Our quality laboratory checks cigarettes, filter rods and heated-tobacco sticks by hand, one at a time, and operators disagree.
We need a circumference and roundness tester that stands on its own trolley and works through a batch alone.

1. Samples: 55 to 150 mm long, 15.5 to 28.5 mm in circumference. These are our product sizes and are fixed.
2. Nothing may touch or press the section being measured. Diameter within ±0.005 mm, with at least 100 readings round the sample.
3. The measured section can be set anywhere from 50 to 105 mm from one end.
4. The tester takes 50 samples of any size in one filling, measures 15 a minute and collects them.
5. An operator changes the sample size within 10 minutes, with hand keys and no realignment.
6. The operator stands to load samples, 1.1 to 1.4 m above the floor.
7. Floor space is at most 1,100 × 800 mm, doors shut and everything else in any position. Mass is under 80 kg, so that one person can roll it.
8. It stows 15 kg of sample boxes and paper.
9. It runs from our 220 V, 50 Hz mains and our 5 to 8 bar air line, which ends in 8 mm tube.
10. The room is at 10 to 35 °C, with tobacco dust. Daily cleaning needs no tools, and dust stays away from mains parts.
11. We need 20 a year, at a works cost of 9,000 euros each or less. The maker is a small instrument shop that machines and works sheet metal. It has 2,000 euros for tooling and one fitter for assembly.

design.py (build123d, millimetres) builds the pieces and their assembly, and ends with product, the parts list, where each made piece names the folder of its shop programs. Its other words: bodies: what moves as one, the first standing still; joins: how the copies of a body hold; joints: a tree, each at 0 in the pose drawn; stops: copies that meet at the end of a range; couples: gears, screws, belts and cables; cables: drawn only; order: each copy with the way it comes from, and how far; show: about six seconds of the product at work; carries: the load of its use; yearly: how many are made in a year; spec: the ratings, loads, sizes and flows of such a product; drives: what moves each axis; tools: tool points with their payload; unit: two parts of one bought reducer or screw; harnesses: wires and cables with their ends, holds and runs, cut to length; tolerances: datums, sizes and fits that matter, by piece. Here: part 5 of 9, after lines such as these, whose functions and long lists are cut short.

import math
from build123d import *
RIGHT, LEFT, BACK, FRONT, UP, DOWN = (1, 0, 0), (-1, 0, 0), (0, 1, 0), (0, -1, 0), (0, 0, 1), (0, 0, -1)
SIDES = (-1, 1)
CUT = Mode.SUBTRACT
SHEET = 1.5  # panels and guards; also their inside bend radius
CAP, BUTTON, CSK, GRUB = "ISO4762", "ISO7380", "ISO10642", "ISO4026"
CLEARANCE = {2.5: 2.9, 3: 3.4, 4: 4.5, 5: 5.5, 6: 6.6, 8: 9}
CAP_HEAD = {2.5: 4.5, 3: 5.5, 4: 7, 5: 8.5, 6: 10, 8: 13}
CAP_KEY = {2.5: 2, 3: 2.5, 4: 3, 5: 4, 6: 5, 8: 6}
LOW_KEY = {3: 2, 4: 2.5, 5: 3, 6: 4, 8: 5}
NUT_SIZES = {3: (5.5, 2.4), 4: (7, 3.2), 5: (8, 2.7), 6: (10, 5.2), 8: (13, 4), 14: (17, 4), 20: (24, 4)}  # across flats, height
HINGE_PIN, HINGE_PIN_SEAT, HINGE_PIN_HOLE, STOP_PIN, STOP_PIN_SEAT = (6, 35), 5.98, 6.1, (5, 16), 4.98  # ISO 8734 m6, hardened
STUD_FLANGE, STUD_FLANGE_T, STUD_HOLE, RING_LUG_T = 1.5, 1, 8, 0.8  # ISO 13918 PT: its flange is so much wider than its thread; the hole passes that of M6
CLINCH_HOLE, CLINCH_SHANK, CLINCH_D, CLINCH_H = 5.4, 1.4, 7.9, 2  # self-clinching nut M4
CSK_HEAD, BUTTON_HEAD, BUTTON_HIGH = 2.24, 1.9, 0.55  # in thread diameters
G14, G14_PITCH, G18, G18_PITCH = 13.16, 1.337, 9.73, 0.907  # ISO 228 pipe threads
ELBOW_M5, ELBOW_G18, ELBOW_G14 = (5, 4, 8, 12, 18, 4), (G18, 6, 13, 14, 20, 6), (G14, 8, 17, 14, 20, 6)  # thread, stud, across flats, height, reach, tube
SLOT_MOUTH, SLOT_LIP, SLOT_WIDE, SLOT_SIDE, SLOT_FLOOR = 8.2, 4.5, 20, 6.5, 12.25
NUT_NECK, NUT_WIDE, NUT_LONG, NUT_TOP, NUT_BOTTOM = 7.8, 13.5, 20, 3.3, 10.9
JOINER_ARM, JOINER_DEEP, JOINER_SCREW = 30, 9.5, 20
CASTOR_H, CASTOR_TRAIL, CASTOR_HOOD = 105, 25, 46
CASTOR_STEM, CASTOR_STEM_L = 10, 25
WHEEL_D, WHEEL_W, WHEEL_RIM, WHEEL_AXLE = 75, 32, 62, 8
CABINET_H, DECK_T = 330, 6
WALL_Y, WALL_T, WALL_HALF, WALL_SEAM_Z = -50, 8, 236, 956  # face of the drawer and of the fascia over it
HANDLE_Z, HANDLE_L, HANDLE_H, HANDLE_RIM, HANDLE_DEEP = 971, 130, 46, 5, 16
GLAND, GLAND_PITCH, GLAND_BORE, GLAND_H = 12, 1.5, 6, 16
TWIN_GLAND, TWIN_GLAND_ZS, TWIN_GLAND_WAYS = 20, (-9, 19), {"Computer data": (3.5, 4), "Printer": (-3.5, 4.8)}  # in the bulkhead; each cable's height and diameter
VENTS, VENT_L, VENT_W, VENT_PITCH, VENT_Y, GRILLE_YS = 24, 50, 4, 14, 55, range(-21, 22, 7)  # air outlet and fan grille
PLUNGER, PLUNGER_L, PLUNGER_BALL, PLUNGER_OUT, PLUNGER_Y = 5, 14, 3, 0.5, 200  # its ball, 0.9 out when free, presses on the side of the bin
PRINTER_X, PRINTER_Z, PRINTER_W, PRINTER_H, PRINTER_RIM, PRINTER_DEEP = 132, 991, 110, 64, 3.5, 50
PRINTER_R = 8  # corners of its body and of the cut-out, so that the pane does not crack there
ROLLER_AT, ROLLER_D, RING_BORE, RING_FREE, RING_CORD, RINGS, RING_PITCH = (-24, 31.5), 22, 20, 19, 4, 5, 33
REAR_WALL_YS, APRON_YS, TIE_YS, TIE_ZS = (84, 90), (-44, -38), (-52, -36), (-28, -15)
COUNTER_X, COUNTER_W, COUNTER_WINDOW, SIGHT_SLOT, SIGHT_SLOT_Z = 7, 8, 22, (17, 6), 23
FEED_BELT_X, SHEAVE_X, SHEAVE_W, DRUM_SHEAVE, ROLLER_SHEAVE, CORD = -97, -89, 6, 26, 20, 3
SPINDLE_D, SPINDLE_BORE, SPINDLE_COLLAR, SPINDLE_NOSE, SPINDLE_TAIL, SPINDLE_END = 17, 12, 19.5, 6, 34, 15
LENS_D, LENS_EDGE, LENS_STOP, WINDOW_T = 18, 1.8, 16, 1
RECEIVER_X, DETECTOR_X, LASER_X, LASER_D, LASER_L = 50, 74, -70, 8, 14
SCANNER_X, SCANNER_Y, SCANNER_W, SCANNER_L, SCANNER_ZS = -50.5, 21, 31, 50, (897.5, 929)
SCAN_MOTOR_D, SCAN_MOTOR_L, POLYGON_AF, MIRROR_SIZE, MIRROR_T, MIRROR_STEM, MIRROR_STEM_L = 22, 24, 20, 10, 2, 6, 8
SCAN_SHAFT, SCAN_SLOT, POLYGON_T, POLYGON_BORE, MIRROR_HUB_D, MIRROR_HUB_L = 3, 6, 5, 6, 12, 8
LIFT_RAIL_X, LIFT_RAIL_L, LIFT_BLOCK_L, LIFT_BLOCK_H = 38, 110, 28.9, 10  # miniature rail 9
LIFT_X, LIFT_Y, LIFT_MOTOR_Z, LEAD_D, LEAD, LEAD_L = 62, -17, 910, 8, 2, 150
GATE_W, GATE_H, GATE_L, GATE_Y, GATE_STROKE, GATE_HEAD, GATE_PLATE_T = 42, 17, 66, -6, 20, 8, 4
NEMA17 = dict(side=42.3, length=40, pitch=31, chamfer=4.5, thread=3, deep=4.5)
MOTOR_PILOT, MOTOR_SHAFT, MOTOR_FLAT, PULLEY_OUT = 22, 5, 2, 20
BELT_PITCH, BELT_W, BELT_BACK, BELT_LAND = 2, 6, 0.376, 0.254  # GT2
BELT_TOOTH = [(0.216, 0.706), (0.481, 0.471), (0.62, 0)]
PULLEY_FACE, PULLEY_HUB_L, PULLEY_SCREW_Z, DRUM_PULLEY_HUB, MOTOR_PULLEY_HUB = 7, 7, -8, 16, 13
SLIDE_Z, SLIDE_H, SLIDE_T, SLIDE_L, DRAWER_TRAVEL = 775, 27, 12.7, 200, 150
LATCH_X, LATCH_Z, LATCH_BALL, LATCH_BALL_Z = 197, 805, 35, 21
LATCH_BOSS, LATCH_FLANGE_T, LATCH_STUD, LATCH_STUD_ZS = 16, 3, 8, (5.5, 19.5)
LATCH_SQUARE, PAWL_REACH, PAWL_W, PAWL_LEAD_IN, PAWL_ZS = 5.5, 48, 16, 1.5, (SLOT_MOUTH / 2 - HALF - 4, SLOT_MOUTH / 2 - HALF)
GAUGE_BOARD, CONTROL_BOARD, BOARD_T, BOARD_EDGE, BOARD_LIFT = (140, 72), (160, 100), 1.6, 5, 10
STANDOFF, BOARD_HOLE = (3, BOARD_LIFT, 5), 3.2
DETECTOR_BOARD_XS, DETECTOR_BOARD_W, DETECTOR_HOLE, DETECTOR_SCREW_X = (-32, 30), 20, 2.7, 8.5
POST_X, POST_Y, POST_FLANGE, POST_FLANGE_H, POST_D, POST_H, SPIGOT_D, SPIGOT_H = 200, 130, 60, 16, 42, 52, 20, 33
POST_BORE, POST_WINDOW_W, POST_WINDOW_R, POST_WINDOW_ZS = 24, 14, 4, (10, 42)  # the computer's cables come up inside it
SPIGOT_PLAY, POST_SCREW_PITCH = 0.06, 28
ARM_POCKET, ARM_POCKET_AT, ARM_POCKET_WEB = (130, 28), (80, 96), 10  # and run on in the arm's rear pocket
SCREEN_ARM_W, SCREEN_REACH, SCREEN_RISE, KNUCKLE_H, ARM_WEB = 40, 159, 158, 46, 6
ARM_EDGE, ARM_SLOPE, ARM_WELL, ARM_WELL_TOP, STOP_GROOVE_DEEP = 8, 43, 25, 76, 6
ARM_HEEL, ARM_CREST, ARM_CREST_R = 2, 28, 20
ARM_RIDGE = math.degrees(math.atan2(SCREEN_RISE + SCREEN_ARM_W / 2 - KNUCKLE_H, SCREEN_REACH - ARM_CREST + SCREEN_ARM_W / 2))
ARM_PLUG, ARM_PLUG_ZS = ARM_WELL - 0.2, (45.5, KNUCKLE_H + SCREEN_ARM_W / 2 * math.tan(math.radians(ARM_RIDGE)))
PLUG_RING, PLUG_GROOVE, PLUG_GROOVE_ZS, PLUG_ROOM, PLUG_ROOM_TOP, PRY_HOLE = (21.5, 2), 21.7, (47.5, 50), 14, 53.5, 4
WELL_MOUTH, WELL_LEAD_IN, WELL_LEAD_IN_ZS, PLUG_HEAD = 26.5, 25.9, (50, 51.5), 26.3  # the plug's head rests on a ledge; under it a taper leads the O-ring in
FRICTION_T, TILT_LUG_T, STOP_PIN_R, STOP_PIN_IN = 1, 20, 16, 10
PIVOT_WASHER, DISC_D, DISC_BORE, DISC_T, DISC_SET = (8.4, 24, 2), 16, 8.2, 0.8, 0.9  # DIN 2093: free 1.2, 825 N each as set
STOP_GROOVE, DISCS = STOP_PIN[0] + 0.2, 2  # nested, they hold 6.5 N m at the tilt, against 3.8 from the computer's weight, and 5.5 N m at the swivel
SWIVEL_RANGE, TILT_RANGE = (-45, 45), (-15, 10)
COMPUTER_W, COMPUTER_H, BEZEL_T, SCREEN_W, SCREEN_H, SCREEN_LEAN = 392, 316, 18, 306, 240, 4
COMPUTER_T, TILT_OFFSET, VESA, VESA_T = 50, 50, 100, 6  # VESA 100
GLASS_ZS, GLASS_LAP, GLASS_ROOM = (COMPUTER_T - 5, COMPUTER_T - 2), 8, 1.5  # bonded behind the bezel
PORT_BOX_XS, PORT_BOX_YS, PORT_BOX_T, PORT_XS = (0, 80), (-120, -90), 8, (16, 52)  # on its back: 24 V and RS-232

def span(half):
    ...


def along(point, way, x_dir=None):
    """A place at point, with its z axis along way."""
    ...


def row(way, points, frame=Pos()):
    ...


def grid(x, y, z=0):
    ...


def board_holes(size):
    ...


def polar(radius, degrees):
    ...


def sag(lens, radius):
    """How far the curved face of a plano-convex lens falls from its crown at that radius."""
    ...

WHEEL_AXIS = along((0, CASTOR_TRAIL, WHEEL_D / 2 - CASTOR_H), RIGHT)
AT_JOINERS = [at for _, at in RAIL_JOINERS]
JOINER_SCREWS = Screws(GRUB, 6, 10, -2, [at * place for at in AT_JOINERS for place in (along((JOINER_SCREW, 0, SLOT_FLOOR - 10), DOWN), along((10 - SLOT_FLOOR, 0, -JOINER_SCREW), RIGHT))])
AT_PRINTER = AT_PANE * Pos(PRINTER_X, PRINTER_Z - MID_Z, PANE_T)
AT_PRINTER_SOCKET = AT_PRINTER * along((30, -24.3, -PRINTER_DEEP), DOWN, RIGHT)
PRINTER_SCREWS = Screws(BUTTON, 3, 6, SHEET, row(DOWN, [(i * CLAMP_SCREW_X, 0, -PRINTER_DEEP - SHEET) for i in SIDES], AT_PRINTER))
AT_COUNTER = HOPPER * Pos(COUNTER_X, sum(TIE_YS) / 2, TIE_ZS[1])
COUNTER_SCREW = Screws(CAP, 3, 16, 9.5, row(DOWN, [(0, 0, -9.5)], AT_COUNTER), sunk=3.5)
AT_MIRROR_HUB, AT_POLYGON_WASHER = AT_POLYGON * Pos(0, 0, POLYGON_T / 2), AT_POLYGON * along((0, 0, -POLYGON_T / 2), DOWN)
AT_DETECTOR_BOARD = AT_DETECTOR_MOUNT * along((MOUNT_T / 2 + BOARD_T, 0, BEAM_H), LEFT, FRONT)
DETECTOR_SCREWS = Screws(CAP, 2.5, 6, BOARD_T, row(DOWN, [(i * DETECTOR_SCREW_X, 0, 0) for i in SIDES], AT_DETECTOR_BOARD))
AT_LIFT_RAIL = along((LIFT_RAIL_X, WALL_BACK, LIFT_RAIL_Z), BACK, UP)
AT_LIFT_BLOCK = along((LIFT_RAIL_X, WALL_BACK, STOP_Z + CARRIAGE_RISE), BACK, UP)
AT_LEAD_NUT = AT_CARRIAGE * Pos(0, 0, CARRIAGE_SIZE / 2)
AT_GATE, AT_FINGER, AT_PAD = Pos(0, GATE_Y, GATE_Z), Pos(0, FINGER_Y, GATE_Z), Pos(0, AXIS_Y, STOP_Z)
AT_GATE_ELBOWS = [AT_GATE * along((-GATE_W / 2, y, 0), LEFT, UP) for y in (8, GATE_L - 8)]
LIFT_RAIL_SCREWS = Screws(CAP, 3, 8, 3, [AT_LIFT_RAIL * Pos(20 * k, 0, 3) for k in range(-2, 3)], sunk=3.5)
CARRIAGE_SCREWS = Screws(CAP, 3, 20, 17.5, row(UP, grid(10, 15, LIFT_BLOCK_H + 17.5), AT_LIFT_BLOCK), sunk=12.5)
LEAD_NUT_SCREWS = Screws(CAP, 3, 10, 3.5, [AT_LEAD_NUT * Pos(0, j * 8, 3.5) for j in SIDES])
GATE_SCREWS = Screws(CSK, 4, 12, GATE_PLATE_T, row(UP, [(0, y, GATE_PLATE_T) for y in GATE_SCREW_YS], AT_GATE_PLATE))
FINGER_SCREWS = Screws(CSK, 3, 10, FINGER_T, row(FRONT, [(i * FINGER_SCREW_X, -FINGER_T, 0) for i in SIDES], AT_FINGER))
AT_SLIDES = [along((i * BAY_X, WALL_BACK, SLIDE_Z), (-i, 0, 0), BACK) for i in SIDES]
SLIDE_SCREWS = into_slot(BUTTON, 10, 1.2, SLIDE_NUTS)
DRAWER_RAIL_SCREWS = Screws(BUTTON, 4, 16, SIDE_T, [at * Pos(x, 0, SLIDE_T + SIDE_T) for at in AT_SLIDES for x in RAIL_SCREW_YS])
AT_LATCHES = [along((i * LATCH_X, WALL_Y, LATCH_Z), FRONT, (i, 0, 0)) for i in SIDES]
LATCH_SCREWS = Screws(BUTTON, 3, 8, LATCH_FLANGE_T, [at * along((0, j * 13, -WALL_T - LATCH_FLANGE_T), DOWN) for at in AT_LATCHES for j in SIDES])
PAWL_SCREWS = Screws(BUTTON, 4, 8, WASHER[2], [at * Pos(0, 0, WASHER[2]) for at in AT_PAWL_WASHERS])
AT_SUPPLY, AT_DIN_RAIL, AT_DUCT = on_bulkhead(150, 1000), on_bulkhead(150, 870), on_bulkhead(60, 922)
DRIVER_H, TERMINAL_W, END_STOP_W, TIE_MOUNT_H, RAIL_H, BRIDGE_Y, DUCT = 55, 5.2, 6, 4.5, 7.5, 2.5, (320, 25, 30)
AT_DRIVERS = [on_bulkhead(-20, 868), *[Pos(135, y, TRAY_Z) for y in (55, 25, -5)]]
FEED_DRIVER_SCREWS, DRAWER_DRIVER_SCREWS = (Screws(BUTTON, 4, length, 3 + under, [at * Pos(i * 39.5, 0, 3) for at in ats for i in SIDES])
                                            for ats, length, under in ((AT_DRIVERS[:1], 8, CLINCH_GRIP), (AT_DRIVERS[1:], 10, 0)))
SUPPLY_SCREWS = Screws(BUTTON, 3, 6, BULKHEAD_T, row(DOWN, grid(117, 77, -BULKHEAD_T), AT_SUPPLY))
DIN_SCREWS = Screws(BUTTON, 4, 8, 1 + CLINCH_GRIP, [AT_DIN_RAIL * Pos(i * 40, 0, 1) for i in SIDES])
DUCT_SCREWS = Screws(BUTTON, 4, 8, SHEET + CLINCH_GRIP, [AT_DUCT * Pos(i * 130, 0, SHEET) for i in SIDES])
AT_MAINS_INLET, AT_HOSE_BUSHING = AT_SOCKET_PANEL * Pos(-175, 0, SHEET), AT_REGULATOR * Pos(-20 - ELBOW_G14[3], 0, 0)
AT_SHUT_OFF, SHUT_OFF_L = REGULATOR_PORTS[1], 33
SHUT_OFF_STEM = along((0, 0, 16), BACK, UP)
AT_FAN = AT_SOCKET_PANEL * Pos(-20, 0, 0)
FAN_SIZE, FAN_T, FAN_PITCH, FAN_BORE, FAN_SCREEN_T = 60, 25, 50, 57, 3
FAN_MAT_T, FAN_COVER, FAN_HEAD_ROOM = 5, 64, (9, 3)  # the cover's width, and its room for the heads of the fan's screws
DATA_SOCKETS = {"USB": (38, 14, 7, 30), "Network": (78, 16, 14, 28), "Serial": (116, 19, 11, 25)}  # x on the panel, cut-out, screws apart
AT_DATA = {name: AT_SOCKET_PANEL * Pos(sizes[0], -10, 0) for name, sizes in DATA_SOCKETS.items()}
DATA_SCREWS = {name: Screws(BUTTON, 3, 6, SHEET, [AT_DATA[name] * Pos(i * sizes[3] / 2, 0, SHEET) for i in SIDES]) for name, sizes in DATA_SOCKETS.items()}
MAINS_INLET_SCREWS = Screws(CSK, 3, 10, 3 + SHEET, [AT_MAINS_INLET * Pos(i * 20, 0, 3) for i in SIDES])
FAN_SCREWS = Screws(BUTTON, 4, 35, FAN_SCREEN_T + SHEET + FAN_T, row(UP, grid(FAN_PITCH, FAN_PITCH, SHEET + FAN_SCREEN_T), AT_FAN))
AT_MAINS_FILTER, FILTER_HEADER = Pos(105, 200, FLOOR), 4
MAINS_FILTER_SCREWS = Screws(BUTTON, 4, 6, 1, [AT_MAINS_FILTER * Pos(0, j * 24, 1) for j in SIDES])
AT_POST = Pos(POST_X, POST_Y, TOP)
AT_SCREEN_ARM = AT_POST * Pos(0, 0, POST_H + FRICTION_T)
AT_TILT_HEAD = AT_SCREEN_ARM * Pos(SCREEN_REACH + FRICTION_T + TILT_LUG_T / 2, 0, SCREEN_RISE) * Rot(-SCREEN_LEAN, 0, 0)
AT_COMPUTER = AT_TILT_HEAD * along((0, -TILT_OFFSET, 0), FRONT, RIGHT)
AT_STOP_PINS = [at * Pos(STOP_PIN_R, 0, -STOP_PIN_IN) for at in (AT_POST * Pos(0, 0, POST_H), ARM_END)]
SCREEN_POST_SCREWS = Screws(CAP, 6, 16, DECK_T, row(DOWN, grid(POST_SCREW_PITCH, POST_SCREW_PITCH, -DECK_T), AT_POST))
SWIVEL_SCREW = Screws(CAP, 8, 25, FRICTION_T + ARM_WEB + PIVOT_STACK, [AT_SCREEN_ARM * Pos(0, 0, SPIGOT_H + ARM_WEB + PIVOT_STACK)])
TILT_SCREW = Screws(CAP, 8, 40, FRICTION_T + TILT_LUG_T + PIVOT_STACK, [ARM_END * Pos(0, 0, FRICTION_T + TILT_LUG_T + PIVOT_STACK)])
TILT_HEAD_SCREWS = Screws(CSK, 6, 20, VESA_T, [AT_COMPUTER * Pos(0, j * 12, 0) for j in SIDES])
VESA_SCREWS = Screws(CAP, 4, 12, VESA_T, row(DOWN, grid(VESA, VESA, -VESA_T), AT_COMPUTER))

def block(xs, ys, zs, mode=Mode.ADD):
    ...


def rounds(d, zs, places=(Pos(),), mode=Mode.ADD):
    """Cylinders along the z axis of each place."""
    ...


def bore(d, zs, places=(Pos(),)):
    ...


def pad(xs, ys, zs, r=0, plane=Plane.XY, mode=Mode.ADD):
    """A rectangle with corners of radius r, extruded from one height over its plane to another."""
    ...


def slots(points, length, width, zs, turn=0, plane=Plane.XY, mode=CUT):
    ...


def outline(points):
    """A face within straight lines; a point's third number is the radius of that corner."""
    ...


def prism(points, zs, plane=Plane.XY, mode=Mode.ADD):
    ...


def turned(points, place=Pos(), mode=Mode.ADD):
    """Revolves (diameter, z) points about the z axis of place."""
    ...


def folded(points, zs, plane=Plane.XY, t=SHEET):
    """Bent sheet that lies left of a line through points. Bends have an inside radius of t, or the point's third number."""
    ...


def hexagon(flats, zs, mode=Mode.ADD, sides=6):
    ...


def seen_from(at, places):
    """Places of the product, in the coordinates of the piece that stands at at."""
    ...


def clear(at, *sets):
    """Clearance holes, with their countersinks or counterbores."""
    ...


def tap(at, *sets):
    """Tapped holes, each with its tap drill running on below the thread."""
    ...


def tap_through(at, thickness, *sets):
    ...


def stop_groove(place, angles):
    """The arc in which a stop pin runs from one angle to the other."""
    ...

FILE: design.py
# Computer arm
def make_screen_post():
    top, deep = POST_H + SPIGOT_H, POST_WINDOW_ZS[1]
    with BuildPart() as post:
        turned([(0, 0), (POST_FLANGE, 0), (POST_FLANGE, POST_FLANGE_H), (POST_D, POST_FLANGE_H + 4), (POST_D, POST_H),
                (SPIGOT_D - SPIGOT_PLAY, POST_H), (SPIGOT_D - SPIGOT_PLAY, top - 1), (SPIGOT_D - 2, top), (0, top)])
        turned([(0, 0), (POST_BORE, 0), (POST_BORE, deep), (0, deep + POST_BORE / 2 / math.tan(math.radians(70)))], mode=CUT)  # the cables' bore
        pad(span(POST_WINDOW_W / 2), POST_WINDOW_ZS, (-POST_FLANGE / 2, 0), POST_WINDOW_R, Plane.XZ, CUT)
        bore(STOP_PIN_SEAT, (0, STOP_PIN_IN), seen_from(AT_POST, AT_STOP_PINS[:1]))
        tap(AT_POST, SCREEN_POST_SCREWS, SWIVEL_SCREW)
    return post.part


def make_screen_arm():
    half, (throat, ledge) = SCREEN_ARM_W / 2, WELL_LEAD_IN_ZS
    side = [(-half, 0), (half + ARM_HEEL, 0), (SCREEN_REACH, SCREEN_RISE - half), (SCREEN_REACH, SCREEN_RISE + half),
            (SCREEN_REACH - ARM_CREST, SCREEN_RISE + half, ARM_CREST_R), (-half, KNUCKLE_H)]
    with BuildPart() as arm:
        prism(side, span(half), Plane.XZ)
        pad((-half, 2 * SCREEN_REACH), span(half), (0, 2 * SCREEN_RISE), ARM_EDGE, mode=Mode.INTERSECT)
        for j in SIDES:  # lightening pockets
            slots([ARM_POCKET_AT], *ARM_POCKET, (j * half, j * ARM_POCKET_WEB / 2), ARM_SLOPE, Plane.XZ)
        bore(SPIGOT_D, (0, SPIGOT_H))
        bore(CLEARANCE[8], (0, SCREEN_RISE))
        bore(ARM_WELL, (SPIGOT_H + ARM_WEB, ARM_WELL_TOP))
        turned([(0, throat), (ARM_WELL, throat), (WELL_LEAD_IN, ledge), (WELL_MOUTH, ledge), (WELL_MOUTH, ARM_WELL_TOP), (0, ARM_WELL_TOP)], mode=CUT)
        bore(PRY_HOLE, (0, half), [along((0, 0, ARM_PLUG_ZS[0]), BACK)])  # a pin lifts the plug from here
        stop_groove(Pos(), [-angle for angle in SWIVEL_RANGE])
        bore(STOP_PIN_SEAT, (0, STOP_PIN_IN), seen_from(AT_SCREEN_ARM, AT_STOP_PINS[1:]))
        tap(AT_SCREEN_ARM, TILT_SCREW)
    return arm.part


def make_arm_plug():  # shuts the well of the swivel screw, flush with the arm; an O-ring holds it
    (foot, middle), (low, high), ledge = ARM_PLUG_ZS, PLUG_GROOVE_ZS, WELL_LEAD_IN_ZS[1]
    with BuildPart() as cap:
        turned([(0, PLUG_ROOM_TOP + PLUG_ROOM / 2 / math.tan(math.radians(70))), (PLUG_ROOM, PLUG_ROOM_TOP), (PLUG_ROOM, foot), (ARM_PLUG, foot),
                (ARM_PLUG, low), (PLUG_GROOVE, low), (PLUG_GROOVE, high), (ARM_PLUG, high), (ARM_PLUG, ledge), (PLUG_HEAD, ledge), (PLUG_HEAD, ARM_WELL_TOP), (0, ARM_WELL_TOP)])
        split(bisect_by=Plane(Pos(0, 0, middle) * Rot(0, -ARM_RIDGE, 0)), keep=Keep.BOTTOM)
    return cap.part


def make_friction_disc():  # between arm and tilt head; the stop pin in its notch keeps it still
    with BuildPart() as disc:
        rounds(SCREEN_ARM_W, (0, FRICTION_T))
        bore(PIVOT_WASHER[0], (0, FRICTION_T))
        slots([(STOP_PIN_R + STOP_GROOVE / 2, 0)], 2 * STOP_GROOVE, STOP_GROOVE, (0, FRICTION_T))
    return disc.part


def make_tilt_head():
    half, back = SCREEN_ARM_W / 2, VESA_T - TILT_OFFSET
    with BuildPart() as head:
        block(span(TILT_LUG_T / 2), (back, 0), span(half))
        rounds(2 * half, span(TILT_LUG_T / 2), [Plane.YZ.location])
        bore(PIVOT_WASHER[0], span(TILT_LUG_T / 2), [Plane.YZ.location])
        stop_groove(Plane.YZ.offset(-TILT_LUG_T / 2).location, [SCREEN_LEAN - angle for angle in TILT_RANGE])
        tap(AT_TILT_HEAD, TILT_HEAD_SCREWS)
    return head.part


def make_screen_plate():  # VESA 100
    with BuildPart() as plate:
        pad(span(VESA / 2 + 10), span(VESA / 2 + 10), (-VESA_T, 0), 10)
        clear(AT_COMPUTER, VESA_SCREWS, TILT_HEAD_SCREWS)
    return plate.part


# Boards
def board(size):
    with BuildPart() as card:
        pad(span(size[0] / 2), span(size[1] / 2), (0, BOARD_T), 2)
        bore(BOARD_HOLE, (0, BOARD_T), board_holes(size))
    return card.part


def make_control_board():
    return board(CONTROL_BOARD)


def make_gauge_board():
    return board(GAUGE_BOARD)


def make_detector_board():
    with BuildPart() as card:
        pad(DETECTOR_BOARD_XS, span(DETECTOR_BOARD_W / 2), (0, BOARD_T), 1)
        bore(DETECTOR_HOLE, (-BOARD_T, 0), seen_from(AT_DETECTOR_BOARD, DETECTOR_SCREWS.places))
    return card.part


# Bought parts: fasteners
def make_screw(kind, d, length):
    tip = [(0, -length), (0.8 * d, -length), (d, 0.1 * d - length)]
    with BuildPart() as screw:
        if kind == CAP:
            turned(tip + [(d, 0), (CAP_HEAD[d], 0), (CAP_HEAD[d], 0.9 * d), (CAP_HEAD[d] - 0.2 * d, d), (0, d)])
            hexagon(CAP_KEY[d], (0.45 * d, d), CUT)
        elif kind == BUTTON:
            high = BUTTON_HIGH * d
            with BuildSketch(Plane.XZ):
                with BuildLine():
                    Polyline((0.4 * d, high), (0, high), *[(x / 2, z) for x, z in tip], (d / 2, 0), (BUTTON_HEAD * d / 2, 0), (BUTTON_HEAD * d / 2, 0.15 * high))
                    RadiusArc((0.4 * d, high), (BUTTON_HEAD * d / 2, 0.15 * high), d)
                make_face()
            revolve(axis=Axis.Z)
            hexagon(LOW_KEY[d], (0.4 * high, high), CUT)
        elif kind == CSK:
            turned(tip + [(d, (1 - CSK_HEAD) * d / 2), (CSK_HEAD * d, 0), (0, 0)])
            hexagon(LOW_KEY[d], (-0.44 * d, 0), CUT)
        else:
            turned(tip + [(d, 0), (0, 0)])
            hexagon(d / 2, (-d / 2, 0), CUT)
    return screw.part


def make_nut(d):
    flats, high = NUT_SIZES[d]
    with BuildPart() as nut:
        hexagon(flats, (0, high))
        bore(d, (0, high))
    return nut.part


def make_ring(inside, outside, high):
    """Washers, seals and the rings of bearings."""
    with BuildPart() as ring:
        rounds(outside, (0, high))
        bore(inside, (0, high))
    return ring.part


def make_inner_ring(bore_d, inner, outside, width):
    return make_ring(bore_d, inner, width)


def make_outer_ring(bore_d, inner, outside, width):
    return make_ring(inner + 0.4, outside, width)


def make_disc_spring():
    with BuildPart() as disc:
        turned([(DISC_D, 0), (DISC_D, DISC_T), (DISC_BORE, DISC_SET), (DISC_BORE, DISC_SET - DISC_T)])
    return disc.part


def make_wave_washer(inside, outside, t, high):
    rims = [Edge.make_spline([Vector(*polar(d / 2, a), (high - t) * (1 + math.cos(math.radians(3 * a))) / 2) for a in range(0, 360, 15)], periodic=True) for d in (inside, outside)]
    with BuildPart() as washer:
        add(Solid.extrude(Face.make_surface_from_curves(*rims), (0, 0, t)))
    return washer.part


def make_pin(d, length):
    with BuildPart() as pin:
        rounds(d, (0, length))
        chamfer(pin.edges().filter_by(GeomType.CIRCLE), 0.3)
    return pin.part


def make_weld_stud(d, length):
    with BuildPart() as stud:
        rounds(d, (0, length))
        rounds(d + STUD_FLANGE, (0, STUD_FLANGE_T))
        chamfer(stud.edges().group_by(Axis.Z)[-1], 0.1 * d)
    return stud.part


def make_standoff(d, length, stud):
    with BuildPart() as standoff:
        hexagon(NUT_SIZES[d][0], (0, length))
        rounds(d, (-stud, 0))
        bore(d, (length - 2 * d, length))
    return standoff.part


def make_clinch_nut():
    with BuildPart() as nut:
        rounds(CLINCH_D, (0, CLINCH_H))
        rounds(CLINCH_HOLE + 0.05, (-CLINCH_SHANK, 0))
        bore(4, (-CLINCH_SHANK, CLINCH_H))
    return nut.part


def make_ball_plunger():
    nose, tail = -PLUNGER_OUT, -PLUNGER_OUT - PLUNGER_L
    with BuildPart() as plunger:
        turned([(0, tail), (PLUNGER, tail), (PLUNGER, nose - 0.8), (PLUNGER_BALL + 0.4, nose), (0, nose)])
        with Locations((0, 0, -PLUNGER_BALL / 2)):
            Sphere(PLUNGER_BALL / 2)
        hexagon(PLUNGER / 2, (tail, tail + 2), CUT)
    return plunger.part


def make_pot_magnet(d, high):
    with BuildPart() as magnet:
        rounds(d, (0, high))
        rounds(4, (-DECK_T, 0))
    return magnet.part


def make_slot_nut():
    side = [(NUT_NECK / 2, -NUT_TOP), (NUT_NECK / 2, -SLOT_LIP), (NUT_WIDE / 2, -SLOT_LIP), (NUT_WIDE / 2, -SLOT_LIP - 4), (NUT_WIDE / 2 - 2.4, -NUT_BOTTOM)]
    with BuildPart() as nut:
        prism(side + [(-x, z) for x, z in side[::-1]], span(NUT_LONG / 2), Plane.XZ)
        bore(5, (-NUT_BOTTOM, 0))
    return nut.part


def make_slot_connector():
    with BuildPart() as joiner:
        prism([(JOINER_ARM, 1), (JOINER_ARM, JOINER_DEEP), (-JOINER_DEEP, JOINER_DEEP), (-JOINER_DEEP, -JOINER_ARM), (-1, -JOINER_ARM), (-1, 1)], span(NUT_NECK / 2), Plane.XZ)
        block((2, JOINER_ARM), span(NUT_WIDE / 2), (SLOT_LIP, JOINER_DEEP))
        block((-JOINER_DEEP, -SLOT_LIP), span(NUT_WIDE / 2), (-JOINER_ARM, JOINER_DEEP))
        bore(6, (-10, 2), seen_from(AT_JOINERS[0], JOINER_SCREWS.places[:2]))
    return joiner.part


# Bought parts: castors, handles, slides
def make_castor_stem():
    with BuildPart() as stem:
        turned([(0, -20), (16, -20), (16, -3), (36, -3), (36, 0), (CASTOR_STEM, 0), (CASTOR_STEM, CASTOR_STEM_L - 1), (CASTOR_STEM - 2, CASTOR_STEM_L), (0, CASTOR_STEM_L)])
    return stem.part


def make_castor_fork():
    axle, half = WHEEL_D / 2 - CASTOR_H, WHEEL_W / 2 + 4.5
    with BuildPart() as fork:
        turned([(0, -3.1), (CASTOR_HOOD, -3.1, 4), (CASTOR_HOOD, -45), (0, -45)])
        prism([(0, -10), (28, -14, 20), (54, -30, 6), (CASTOR_TRAIL + 12, axle - 11, 10), (CASTOR_TRAIL - 9, axle - 11, 10), (0, -45)], span(half), Plane.YZ)
        bore(WHEEL_D + 4, span(WHEEL_W / 2 + 1), [WHEEL_AXIS])
        rounds(WHEEL_AXLE, span(half), [WHEEL_AXIS])
        bore(16.2, (-20.1, 0))
    return fork.part


def make_castor_pedal():
    with BuildPart() as pedal:
        prism([(28, -10), (46, -15, 8), (76, -17, 2), (76, -24, 2), (44, -24), (28, -16)], span(WHEEL_W / 2), Plane.YZ)
        add(make_castor_fork(), mode=CUT)
    return pedal.part


def make_castor_wheel():
    with BuildPart() as wheel:
        rounds(WHEEL_RIM, span(WHEEL_W / 2))
        rounds(20, span(WHEEL_W / 2 + 0.9))
        bore(WHEEL_AXLE + 0.1, span(WHEEL_W))
    return wheel.part


def make_castor_tyre():
    with BuildPart() as tyre:
        turned([(WHEEL_RIM, -WHEEL_W / 2), (WHEEL_D, -WHEEL_W / 2, 5), (WHEEL_D, WHEEL_W / 2, 5), (WHEEL_RIM, WHEEL_W / 2)])
    return tyre.part


def make_side_handle():
    x, y = HANDLE_L / 2 - HANDLE_RIM, HANDLE_H / 2 - HANDLE_RIM
    with BuildPart() as handle:
        pad(span(HANDLE_L / 2), span(HANDLE_H / 2), (0, 2), 3)
        pad(span(x), span(y), (-HANDLE_DEEP, 0), 2.5)
        pad(span(x - 1.5), span(y - 1.5), (1.5 - HANDLE_DEEP, 0), 2, mode=CUT)
        pad(span(x - 1.5), (1.5 - y, y - 7), (0, 2), 2, mode=CUT)
        for i in SIDES:  # barbs behind the panel
            prism([(i * x, -SHEET), (i * (x + 0.8), -SHEET), (i * x, -SHEET - 5)], span(8), Plane.XZ)
    return handle.part


def make_slide_outer():
    with BuildPart() as channel:
        block((0, SLIDE_L), span(SLIDE_H / 2), (0, SLIDE_T - 2))
        block((0, SLIDE_L - 1.2), span(SLIDE_H / 2 - 1.2), (1.2, SLIDE_T - 3.2), CUT)
        block((0, SLIDE_L - 1.2), span(SLIDE_H / 2 - 3), (1.2, SLIDE_T), CUT)
        clear(AT_SLIDES[0], SLIDE_SCREWS)
    return channel.part


def make_slide_inner():
    with BuildPart() as runner:
        block((0, SLIDE_L - 1.2), span(SLIDE_H / 2 - 4), (6.5, SLIDE_T))
        block((0, SLIDE_L - 1.2), span(SLIDE_H / 2 - 1.3), (1.3, SLIDE_T - 3.3))  # with its two rows of balls
        block((0, SLIDE_L), span(SLIDE_H / 2 - 5.5), (0, 6.5), CUT)
        bore(11, (0, SLIDE_T), seen_from(AT_SLIDES[0], SLIDE_SCREWS.places))
        tap_through(AT_SLIDES[0], SLIDE_T, DRAWER_RAIL_SCREWS)
    return runner.part


def make_latch_housing():
    with BuildPart() as housing:
        slots([(0, 0)], 38, LATCH_BOSS + 4, (-WALL_T - LATCH_FLANGE_T, -WALL_T), 90, mode=Mode.ADD)
        rounds(LATCH_BOSS, (-WALL_T, 3))
        bore(LATCH_STUD + 0.1, span(20))
        clear(AT_LATCHES[0], LATCH_SCREWS)
    return housing.part


def make_latch_stem():
    with BuildPart() as stem:
        rounds(14, (3, LATCH_STUD_ZS[0]))
        rounds(LATCH_STUD, (PAWL_ZS[1], LATCH_STUD_ZS[1]))
        rounds(12, (PAWL_ZS[1], -WALL_T - LATCH_FLANGE_T - 0.1))
        hexagon(LATCH_SQUARE, PAWL_ZS, sides=4)
        tap_through(AT_LATCHES[0], 9, PAWL_SCREWS)
    return stem.part


def make_ball_knob():
    with BuildPart() as knob:
        with Locations((0, 0, LATCH_BALL_Z)):
            Sphere(LATCH_BALL / 2)
        bore(LATCH_BALL, (0, LATCH_STUD_ZS[0]))
        bore(LATCH_STUD, (0, LATCH_STUD_ZS[1] + 2))
    return knob.part


def make_knurled_screw(d, length, head, collar, high):
    with BuildPart() as screw:
        turned([(0, -length), (d, -length), (d, 0), (collar, 0), (collar, high / 2), (head, high / 2, 1), (head, high, 1), (collar, high), (collar - 2, high - 1), (0, high - 1)])
        bore(head / 12, (high / 2, high), [Pos(*polar(head * 0.52, 20 * k)) for k in range(18)])
    return screw.part


# Bought parts: drives
def make_stepper(side, length, pitch, chamfer, thread, deep, shaft=MOTOR_SHAFT, encoder=0):
    def section(corner):
        return [(i * x, j * y) for i, j, way in ((1, 1, 1), (-1, 1, -1), (-1, -1, 1), (1, -1, -1)) for x, y in [(side / 2, side / 2 - corner), (side / 2 - corner, side / 2)][::way]]

    with BuildPart() as motor:
        prism(section(chamfer), (-8, 0))
        prism(section(chamfer + 2), (9 - length, -8))
        prism(section(chamfer), (-length, 9 - length))
        rounds(MOTOR_PILOT, (0, 2))
        block(span(8), (-side / 2 - 5, -side / 2), (1 - length, 8 - length))  # socket, JST PH 6
        if encoder:
            rounds(side - 4, (-length - encoder, -length))
        bore(shaft + 0.1, (6 - length, 2))
        bore(thread, (-deep, 0), [Pos(point) for point in grid(pitch, pitch)])
    return motor.part


def make_stepper_shaft(length, out):
    with BuildPart() as shaft:
        rounds(MOTOR_SHAFT, (6.1 - length, out))
        block((MOTOR_FLAT, MOTOR_SHAFT), span(MOTOR_SHAFT), (out - 15, out), CUT)
    return shaft.part


def make_lead_screw():
    with BuildPart() as screw:
        rounds(LEAD_D, (6.1 - NEMA17["length"], LEAD_L))
        chamfer(screw.edges().group_by(Axis.Z)[-1], 0.8)
    return screw.part


def make_lead_nut():
    with BuildPart() as nut:
        rounds(22, (0, 3.5))
        rounds(10.2, (-11.5, 0))
        bore(LEAD_D + 0.1, span(12))
        clear(AT_LEAD_NUT, LEAD_NUT_SCREWS)
    return nut.part


def make_pulley(teeth, shaft, hub, at, screw):
    """GT2 pulley about the middle of its teeth; without a hub it has a thin boss on each face."""
    outside = teeth * BELT_PITCH / math.pi - 2 * BELT_LAND
    with BuildPart() as pulley:
        with BuildSketch():
            Circle(outside / 2)
            with PolarLocations(outside / 2, teeth):
                add(outline([(0.3, 0.75), (-0.75, 0.5), (-0.75, -0.5), (0.3, -0.75)]), mode=CUT)
        extrude(amount=PULLEY_FACE / 2, both=True)
        rounds(round(outside + 4), span(0.5), [Pos(0, 0, j * (PULLEY_FACE + 1) / 2) for j in SIDES])
        if hub:
            rounds(hub, (-PULLEY_FACE / 2 - 1 - PULLEY_HUB_L, -PULLEY_FACE / 2 - 1))
        else:
            rounds(SPINDLE_COLLAR, span(5))
        bore(shaft, span(20))
        tap(at, screw)
    return pulley.part


def make_timing_belt(drive):
    flank = [(-u, deep) for u, deep in BELT_TOOTH[::-1]] + BELT_TOOTH
    wrap, total = drive.r2 * (math.pi - 2 * drive.lean), drive.teeth * BELT_PITCH
    back = [drive.point(s, BELT_BACK) for s in (0, drive.run, drive.run + wrap / 2, drive.run + wrap, 2 * drive.run + wrap, drive.run + (wrap + total) / 2)]
    with BuildPart() as belt:
        with BuildSketch():
            with BuildLine():
                Line(back[0], back[1])
                ThreePointArc(*back[1:4])
                Line(back[3], back[4])
                ThreePointArc(back[4], back[5], back[0])
            make_face()
            add(outline([drive.point((k + 0.5) * BELT_PITCH + u, -BELT_LAND - deep) for k in range(drive.teeth) for u, deep in flank]), mode=CUT)
        extrude(amount=BELT_W / 2, both=True)
    return belt.part


def make_round_belt():
    centres, large, small = math.hypot(*ROLLER_AT), DRUM_SHEAVE / 2, ROLLER_SHEAVE / 2
    leave = math.degrees(math.acos((large - small) / centres))
    (x1, y1), (x2, y2) = polar(large, leave), polar(small, leave)
    with BuildPart() as belt:
        with BuildLine() as path:
            Line((x1, y1), (centres + x2, y2))
            ThreePointArc((centres + x2, y2), (centres + small, 0), (centres + x2, -y2))
            Line((centres + x2, -y2), (x1, -y1))
            ThreePointArc((x1, -y1), (-large, 0), (x1, y1))
        with BuildSketch(Plane(path.wire() @ 0, z_dir=path.wire() % 0)):
            Circle(CORD / 2)
        sweep(path=path.wire())
    return belt.part


def rail_section(play):
    side = [(4.5 + play, 0), (4.5 + play, 2.9), (3.7 + play, 3.8), (3.7 + play, 4.4), (4.5 + play, 5.2), (4.5 + play, 6.5 + play)]
    return side + [(-y, z) for y, z in side[::-1]]


def make_lift_rail():
    with BuildPart() as guide:
        prism(rail_section(0), span(LIFT_RAIL_L / 2), Plane.YZ)
        clear(AT_LIFT_RAIL, LIFT_RAIL_SCREWS)
    return guide.part


def make_lift_block():
    with BuildPart() as runner:
        block(span(LIFT_BLOCK_L / 2), span(9.7), (2, LIFT_BLOCK_H - 0.4))
        block(span(LIFT_BLOCK_L / 2 - 5), span(10), (2, LIFT_BLOCK_H))
        prism(rail_section(0.05), span(LIFT_BLOCK_L), Plane.YZ, CUT)
        tap_through(AT_LIFT_BLOCK, 3, CARRIAGE_SCREWS)
    return runner.part


def make_stop_cylinder():
    with BuildPart() as body:
        pad(span(GATE_W / 2), span(GATE_H / 2), (-GATE_L, 0), 1.5, Plane.XZ)
        for j in SIDES:  # reed switches
            block((GATE_W / 2, GATE_W / 2 + 3), [36 + j * GATE_STROKE / 2 + y for y in span(11)], (j * 2, j * 6))
        bore(6.1, (0, GATE_L - 10), row(BACK, [(i * 9, 0, 0) for i in SIDES]))
        bore(5, (-5, 0), seen_from(AT_GATE, AT_GATE_ELBOWS))
        tap_through(AT_GATE, 10, GATE_SCREWS)
    return body.part


def make_stop_cylinder_rods():
    with BuildPart() as rods:
        block(span(GATE_W / 2 - 1), (0, GATE_HEAD), span(GATE_H / 2 - 1))
        rounds(6, (GATE_HEAD, GATE_HEAD + GATE_L - 10), row(BACK, [(i * 9, 0, 0) for i in SIDES]))
        tap_through(AT_FINGER, 7, FINGER_SCREWS)
    return rods.part


def make_o_ring(inside, cord):
    with BuildPart() as ring:
        Torus((inside + cord) / 2, cord / 2)
    return ring.part


# Bought parts: optics and sensors
def make_lens(glass):
    with BuildPart() as lens:
        with BuildSketch(Plane.XZ):
            with BuildLine():
                crown = (0, LENS_EDGE + sag(glass, LENS_D / 2))
                TangentArc(crown, (LENS_D / 2, LENS_EDGE), tangent=(1, 0))
                Polyline((LENS_D / 2, LENS_EDGE), (LENS_D / 2, 0), (0, 0), crown)
            make_face()
        revolve(axis=Axis.Z)
    return lens.part


def make_folding_mirror():
    with BuildPart() as glass:
        block((0, MIRROR_T), span(MIRROR_SIZE / 2), span(MIRROR_SIZE / 2))
    return glass.part


def make_laser():
    with BuildPart() as module:
        rounds(LASER_D, span(LASER_L / 2))
        bore(3, (LASER_L / 2 - 1, LASER_L / 2))
    return module.part


def make_scanner_motor():
    with BuildPart() as motor:
        rounds(SCAN_MOTOR_D, (0, SCAN_MOTOR_L))
        chamfer(motor.edges().filter_by(GeomType.CIRCLE), 0.5)
        bore(SCAN_SHAFT + 0.1, (0, SCAN_MOTOR_L - 4))
    return motor.part


def make_scanner_shaft():
    tip = AT_MIRROR_HUB.position.Z + 1.5 - SCANNER_ZS[0]
    with BuildPart() as shaft:
        rounds(SCAN_SHAFT, (tip, SCAN_MOTOR_L - 4.1))
        block((SCAN_SHAFT / 2 - 0.5, SCAN_SHAFT), span(SCAN_SHAFT), (tip, tip + 6), CUT)
    return shaft.part


def make_polygon_mirror():
    with BuildPart() as polygon:
        hexagon(POLYGON_AF, span(POLYGON_T / 2), sides=8)
        bore(POLYGON_BORE, span(POLYGON_T / 2))
    return polygon.part


def make_barrel_sensor(d, length):
    """Threaded barrel that looks along +z from its face at the origin."""
    with BuildPart() as sensor:
        turned([(0, 0), (d - 0.6, 0), (d, -0.3), (d, -length), (0.7 * d, -length), (0.7 * d, -length - 3), (0, -length - 3)])
    return sensor.part


def make_rod_counter():
    with BuildPart() as sensor:
        prism([(-5, 0), (14, 0), (14, 18), (-3, 18), (-5, 15)], span(COUNTER_W / 2), Plane.YZ)
        bore(4, (13.5, 14), [along((0, 0, -TIE_ZS[1]), BACK)])
        tap_through(AT_COUNTER, 8, COUNTER_SCREW)
    return sensor.part


# Bought parts: computer and printer
def make_computer():
    with BuildPart() as case:
        pad(span(COMPUTER_W / 2), span(COMPUTER_H / 2), (COMPUTER_T - BEZEL_T, COMPUTER_T), 7)
        chamfer(case.faces().sort_by(Axis.Z)[-1].edges(), 3)
        pad(span(COMPUTER_W / 2 - 30), span(COMPUTER_H / 2 - 28), (0, COMPUTER_T - BEZEL_T), 8)
        slots([(i * x, 20) for i in SIDES for x in range(80, 151, 10)], 160, 5, (0, 4), 90)  # cooling ribs
        pad(PORT_BOX_XS, PORT_BOX_YS, (-PORT_BOX_T, 0), 2)
        for x, size in zip(PORT_XS, ((8, 7), (17, 8))):
            with Locations((x, sum(PORT_BOX_YS) / 2, -PORT_BOX_T)):
                Box(*size, 12, mode=CUT)
        block(span(SCREEN_W / 2), span(SCREEN_H / 2), (GLASS_ZS[0], COMPUTER_T), CUT)
        block(span(SCREEN_W / 2 + GLASS_LAP + GLASS_ROOM), span(SCREEN_H / 2 + GLASS_LAP + GLASS_ROOM), GLASS_ZS, CUT)
        tap_through(AT_COMPUTER, 8, VESA_SCREWS)
    return case.part


def make_touch_screen():
    with BuildPart() as glass:
        block(span(SCREEN_W / 2 + GLASS_LAP), span(SCREEN_H / 2 + GLASS_LAP), GLASS_ZS)
    return glass.part


def make_printer():
    keys = PRINTER_W / 2 - 13
    with BuildPart() as printer:
        pad(span(PRINTER_W / 2), span(PRINTER_H / 2), (0, 6), 3)
        fillet(printer.faces().sort_by(Axis.Z)[-1].edges(), 2)
        pad(span(PRINTER_W / 2 - PRINTER_RIM), span(PRINTER_H / 2 - PRINTER_RIM), (-PRINTER_DEEP, 0), PRINTER_R)
        with BuildSketch(Plane.XY.offset(6)), Locations((-9, 0)):  # paper lid and paper slot
            RectangleRounded(82, 54, 2)
            RectangleRounded(80.5, 52.5, 1.5, mode=CUT)
            with Locations((0, 17)):
                Rectangle(60, 2)
            with Locations((0, -4)):
                SlotOverall(22, 12)
        extrude(amount=-1.5, mode=CUT)
        rounds(8, (6, 7), [Pos(keys, y) for y in (8, -5, -18)])
        with Locations(*seen_from(AT_PRINTER, [AT_PRINTER_SOCKET])):  # JST XH 4
            Box(12.4, 5.8, 10, mode=CUT)
        tap_through(AT_PRINTER, 6, PRINTER_SCREWS)
    return printer.part

# Bought parts: electrics
def make_power_supply():
    with BuildPart() as supply:
        block((-79.5, 62.5), span(48.5), (0, 30))
        block((62.5, 79.5), span(48.5), (0, 1.5))
        slots([(x, 0) for x in range(-68, 53, 10)], 76, 4, (28, 30), 90)
        tap_through(AT_SUPPLY, 4, SUPPLY_SCREWS)
    return supply.part


def make_supply_terminals():
    with BuildPart() as strip:
        block((62.5, 77.5), (-46, 22), (1.5, 17))
        rounds(6.5, (17, 19.5), [Pos(71, -40.5 + 9.5 * k) for k in range(7)])  # L, N, PE, 0 V, 0 V, 24 V, 24 V
    return strip.part


def make_motor_driver():
    with BuildPart() as driver:
        pad(span(43), span(10.5), (0, 3), 2)
        block(span(35), span(10.5), (3, DRIVER_H - 9))
        for xs in ((-33, -10), (-3, 31)):  # signal terminals; 0 V, 24 V and motor terminals
            block(xs, span(5), (DRIVER_H - 9, DRIVER_H))
        clear(AT_DRIVERS[0], FEED_DRIVER_SCREWS)
    return driver.part


def make_din_rail():  # EN 60715, 35 x 7.5
    with BuildPart() as hat:
        folded([(-17.5, 6.5), (-13.5, 6.5, 0.5), (-13.5, 0, 0.5), (13.5, 0, 0.5), (13.5, 6.5, 0.5), (17.5, 6.5)], span(50), Plane.YZ, 1)
        clear(AT_DIN_RAIL, DIN_SCREWS)
    return hat.part


def rail_block(width, high):
    side = [(17.5, 0), (17.5, -1), (16.9, -1), (17.5, -3), (20, -3), (24, 4), (24, high - 16), (14, high - 10), (14, high)]
    prism(side + [(-y, z) for y, z in side[::-1]], span(width / 2 - 0.05), Plane.YZ)


def make_terminal():
    with BuildPart() as terminal:
        rail_block(TERMINAL_W, 38)
        bore(3.5, (32, 38), [Pos(0, j * 9) for j in SIDES])
        bore(2, (26, 38), [Pos(0, j * BRIDGE_Y) for j in SIDES])
        bore(3.2, (17, 24), [along((0, 0, 14), way) for way in (FRONT, BACK)])
    return terminal.part


def make_end_stop():
    with BuildPart() as stop:
        rail_block(END_STOP_W, 28)
    return stop.part


def make_terminal_bridge():  # joins every second terminal
    with BuildPart() as comb:
        block(span(2.5 * TERMINAL_W), span(1.8), (0, 4))
        rounds(2, (-11, 0), [Pos(2 * k * TERMINAL_W, 0) for k in (-1, 0, 1)])
    return comb.part


def make_wire_duct():
    long, wide, high = DUCT
    with BuildPart() as duct:
        block(span(long / 2), span(wide / 2), (0, high))
        block(span(long / 2), span(wide / 2 + 0.5), (high - 2, high))
        block(span(long / 2), span(wide / 2 - SHEET), (SHEET, high), CUT)
        with Locations((0, 0, 20)), GridLocations(20, 1, 15, 1):
            Box(10, 2 * wide, 22, mode=CUT)
        clear(AT_DUCT, DUCT_SCREWS)
    return duct.part


def make_duct_cover():
    long, wide, high = DUCT
    side = [(wide / 2 + y, high + z) for y, z in [(0.5, 0), (0.5, -2), (0, -2), (0.8, -4), (1.6, -4), (1.6, 1.2)]]
    with BuildPart() as cover:
        prism(side + [(-y, z) for y, z in side[::-1]], span(long / 2), Plane.YZ)
    return cover.part


def make_cable_bushing(hole, plate):
    inside, tip = hole - 3, -plate - 6
    with BuildPart() as bushing:
        turned([(inside, 1.5, 1), (hole + 3, 1.5, 1), (hole + 3, 0), (hole - 0.2, 0), (hole - 0.2, -plate), (hole + 1, -plate), (hole - 1, tip), (inside, tip)])
        for turn in (0, 90):
            slots([(0, 0)], 2 * hole, 1.5, (tip, -0.5), turn)
    return bushing.part


def make_tie_mount():
    with BuildPart() as mount:
        pad(span(9.5), span(9.5), (0, 1.5), 1.5)
        pad(span(4), span(2.5), (1.5, TIE_MOUNT_H), 0.5)
        block(span(2), span(2.5), (1.5, TIE_MOUNT_H - 1.2), CUT)
    return mount.part


def make_cable_gland():
    with BuildPart() as gland:
        turned([(0, -DECK_T), (GLAND, -DECK_T), (GLAND, 0), (13, 0), (13, GLAND_H, 3), (0, GLAND_H)])
        hexagon(15, (0, 3))
        hexagon(15, (6, 12))
        bore(GLAND_BORE, (-DECK_T, GLAND_H))
    return gland.part


def make_twin_gland():
    (tip, top), flats = TWIN_GLAND_ZS, TWIN_GLAND + 2
    with BuildPart() as gland:
        turned([(0, tip), (TWIN_GLAND, tip), (TWIN_GLAND, top, 3), (0, top)])
        for zs in ((0, 3), (7, 15)):
            prism([polar(flats / math.sqrt(3), 60 * k) for k in range(6)], zs)
        bore(15, (tip, 7))
        for y, d in TWIN_GLAND_WAYS.values():
            bore(d, TWIN_GLAND_ZS, [Pos(0, y)])
    return gland.part


def make_mains_inlet():  # IEC 60320 C14
    with BuildPart() as inlet:
        prism([(i * x, i * y, 3) for i in SIDES for x, y in [(15, -26), (25.5, -3), (25.5, 3), (15, 26)]], (0, 3))
        pad(span(13.55), span(23.55), (-24, 0), 2.3)
        prism([(-12.3, -21.8), (12.3, -21.8), (12.3, -10.2), (7.3, -5.2), (-7.3, -5.2), (-12.3, -10.2)], (-13.5, 3), mode=CUT)
        with Locations((-7, -15.5, -6), (7, -15.5, -6), (0, -11.5, -6)):
            Box(2, 4, 15)
        with Locations((-4, 17.5, -28), (4, 17.5, -28), (0, -11.5, -28)):  # switched L and N, and PE
            Box(0.8, 4.8, 8)
        block(span(11.5), (-3.2, 3.8), (3, 3.8))  # fuse drawer
        prism([(-9, 3), (9, 3), (9, 7), (0, 4.5), (-9, 4)], (-20, -8), Plane.XZ)  # rocker
        clear(AT_MAINS_INLET, MAINS_INLET_SCREWS)
    return inlet.part


def make_mains_filter():
    with BuildPart() as can:
        pad(span(23), span(17.5), (0, 29), 3)
        pad(span(7), span(29), (0, 1), 4)
        with Locations((27, 0, 9)):  # earth
            Box(8, 6.3, 0.8)
        clear(AT_MAINS_FILTER, MAINS_FILTER_SCREWS)
    return can.part


def make_filter_terminals():
    with BuildPart() as header:
        pad(span(14), span(4), (0, FILTER_HEADER), 2)
        with Locations((0, 0, FILTER_HEADER + 4)), GridLocations(16, 1, 2, 1):
            Box(6.3, 0.8, 8)
    return header.part


def make_data_socket(name):
    _, width, height, apart = DATA_SOCKETS[name]
    with BuildPart() as socket:
        pad(span(apart / 2 + 4), span(height / 2 + 2), (-7, 0), 3)
        pad(span(width / 2 + 1), span(height / 2 + 2), (-28, -7), 2)
        block(span(width / 2 - 0.75), span(height / 2 - 0.9), (-10, 0), CUT)
        tap_through(AT_DATA[name], 7, DATA_SCREWS[name])
    return socket.part


def make_fan_frame():
    with BuildPart() as frame:
        pad(span(FAN_SIZE / 2), span(FAN_SIZE / 2), (-FAN_T, 0), 4)
        bore(FAN_BORE, (-FAN_T, 0))
        rounds(26, (-FAN_T, 3 - FAN_T))
        block(span(FAN_BORE / 2 + 1), span(2), (-FAN_T, 3 - FAN_T))
        block(span(2), span(FAN_BORE / 2 + 1), (-FAN_T, 3 - FAN_T))
        rounds(8, (-FAN_T, -6))
        clear(AT_FAN, FAN_SCREWS)
    return frame.part


def make_fan_rotor():
    with BuildPart() as rotor:
        with Locations((0, 0, -11.5)), PolarLocations(19, 7):
            Box(15, 1, 18, rotation=(40, 0, 0))
        rounds(26, (3.2 - FAN_T, -2))
        bore(8.1, (-FAN_T, -5.9))
    return rotor.part


def make_fan_screen():
    with BuildPart() as screen:
        pad(span(FAN_SIZE / 2), span(FAN_SIZE / 2), (SHEET, SHEET + FAN_SCREEN_T), 4)
        bore(FAN_BORE, (SHEET, SHEET + FAN_SCREEN_T - 1))
        for y in range(-26, 27, 2):
            slots([(0, y)], 2 * round(math.sqrt((FAN_BORE / 2 - 1) ** 2 - y**2)), 1.2, (0, SHEET + FAN_SCREEN_T))
        for i in SIDES:  # notches for the cover's hooks
            block((i * (FAN_SIZE / 2 - 0.6), i * FAN_SIZE / 2), span(11), (SHEET, SHEET + 1.6), CUT)
        clear(AT_FAN, FAN_SCREWS)
    return screen.part


def make_filter_mat():
    face = SHEET + FAN_SCREEN_T
    with BuildPart() as mat:
        rounds(FAN_BORE, (face, face + FAN_MAT_T))
    return mat.part


def make_filter_cover():  # snaps over the screen, and comes off by hand to change the mat
    foot, face = SHEET + 0.2, SHEET + FAN_SCREEN_T
    inside, top = face + FAN_MAT_T, face + FAN_MAT_T + 1.5
    with BuildPart() as cover:
        pad(span(FAN_COVER / 2), span(FAN_COVER / 2), (foot, top), 5)
        pad(span(FAN_SIZE / 2 + 0.1), span(FAN_SIZE / 2 + 0.1), (foot, face), 4, mode=CUT)
        bore(FAN_BORE + 0.4, (face, inside))
        bore(FAN_HEAD_ROOM[0], (face, face + FAN_HEAD_ROOM[1]), [Pos(point) for point in grid(FAN_PITCH, FAN_PITCH)])
        for y in GRILLE_YS:
            slots([(0, y)], 2 * round(math.sqrt((FAN_BORE / 2 - 1) ** 2 - y**2)), VENT_W, (inside, top))
        for i in SIDES:  # hooks
            block((i * (FAN_SIZE / 2 - 0.4), i * (FAN_SIZE / 2 + 0.5)), span(10), (foot, SHEET + 1.5))
    return cover.part


# Bought parts: air
def make_fitting(thread, stud, flats, high, tube):
    with BuildPart() as fitting:
        hexagon(flats, (0, 4))
        turned([(0, -stud), (thread, -stud), (thread, 0), (flats - 0.2, 0), (flats - 0.2, high - 2.2),
                (tube + 2, high - 2.2), (tube + 2, high - 1.1), (tube + 4, high - 1.1), (tube + 4, high), (0, high)])
        bore(tube, (high - 13 - tube / 2, high))
        bore(tube - 1.5, (-stud, high))
    return fitting.part


def make_elbow(thread, stud, flats, high, reach, tube):
    arm = along((0, 0, high), RIGHT)
    with BuildPart() as elbow:
        hexagon(flats, (0, 4))
        rounds(thread, (-stud, 0))
        turned([(0, 4), (tube + 6.5, 4), (tube + 6.5, high + tube / 2 + 3.5, 2), (0, high + tube / 2 + 3.5)])
        turned([(0, 0), (tube + 5.5, 0), (tube + 5.5, reach - 2.2), (tube + 4, reach - 2.2), (tube + 4, reach), (0, reach)], arm)
        bore(tube, (reach - 15, reach), [arm])
        bore(tube - 2, (0, reach), [arm])
        bore(tube - 1.5, (-stud, high + tube / 2))
    return elbow.part


def make_needle_valve(knob, foot, top):
    with BuildPart() as valve:
        add(make_elbow(*ELBOW_M5))
        hexagon(7, (17.5, 20))  # lock nut
        rounds(3, (20, foot))
        turned([(0, foot), (knob, foot), (knob, top, 1), (0, top)])
    return valve.part


def make_shut_off_valve():
    with BuildPart() as body:
        hexagon(20, (0, SHUT_OFF_L))
        rounds(G14, (-9, 0))
        rounds(10, (0, 14), [SHUT_OFF_STEM])
        bore(5.1, (7, 14), [SHUT_OFF_STEM])
        bore(7.1, (5.4, 7), [SHUT_OFF_STEM])
        bore(G14, (SHUT_OFF_L - 13, SHUT_OFF_L))
        bore(8, (-9, SHUT_OFF_L))
    return body.part


def make_shut_off_handle():
    with BuildPart() as handle:
        slots([(0, 0)], 28, 5.5, (16, 25.5), mode=Mode.ADD)
        rounds(10, (14, 25.5))
        rounds(5, (5.5, 14))
        rounds(7, (5.5, 6.9))
    return handle.part
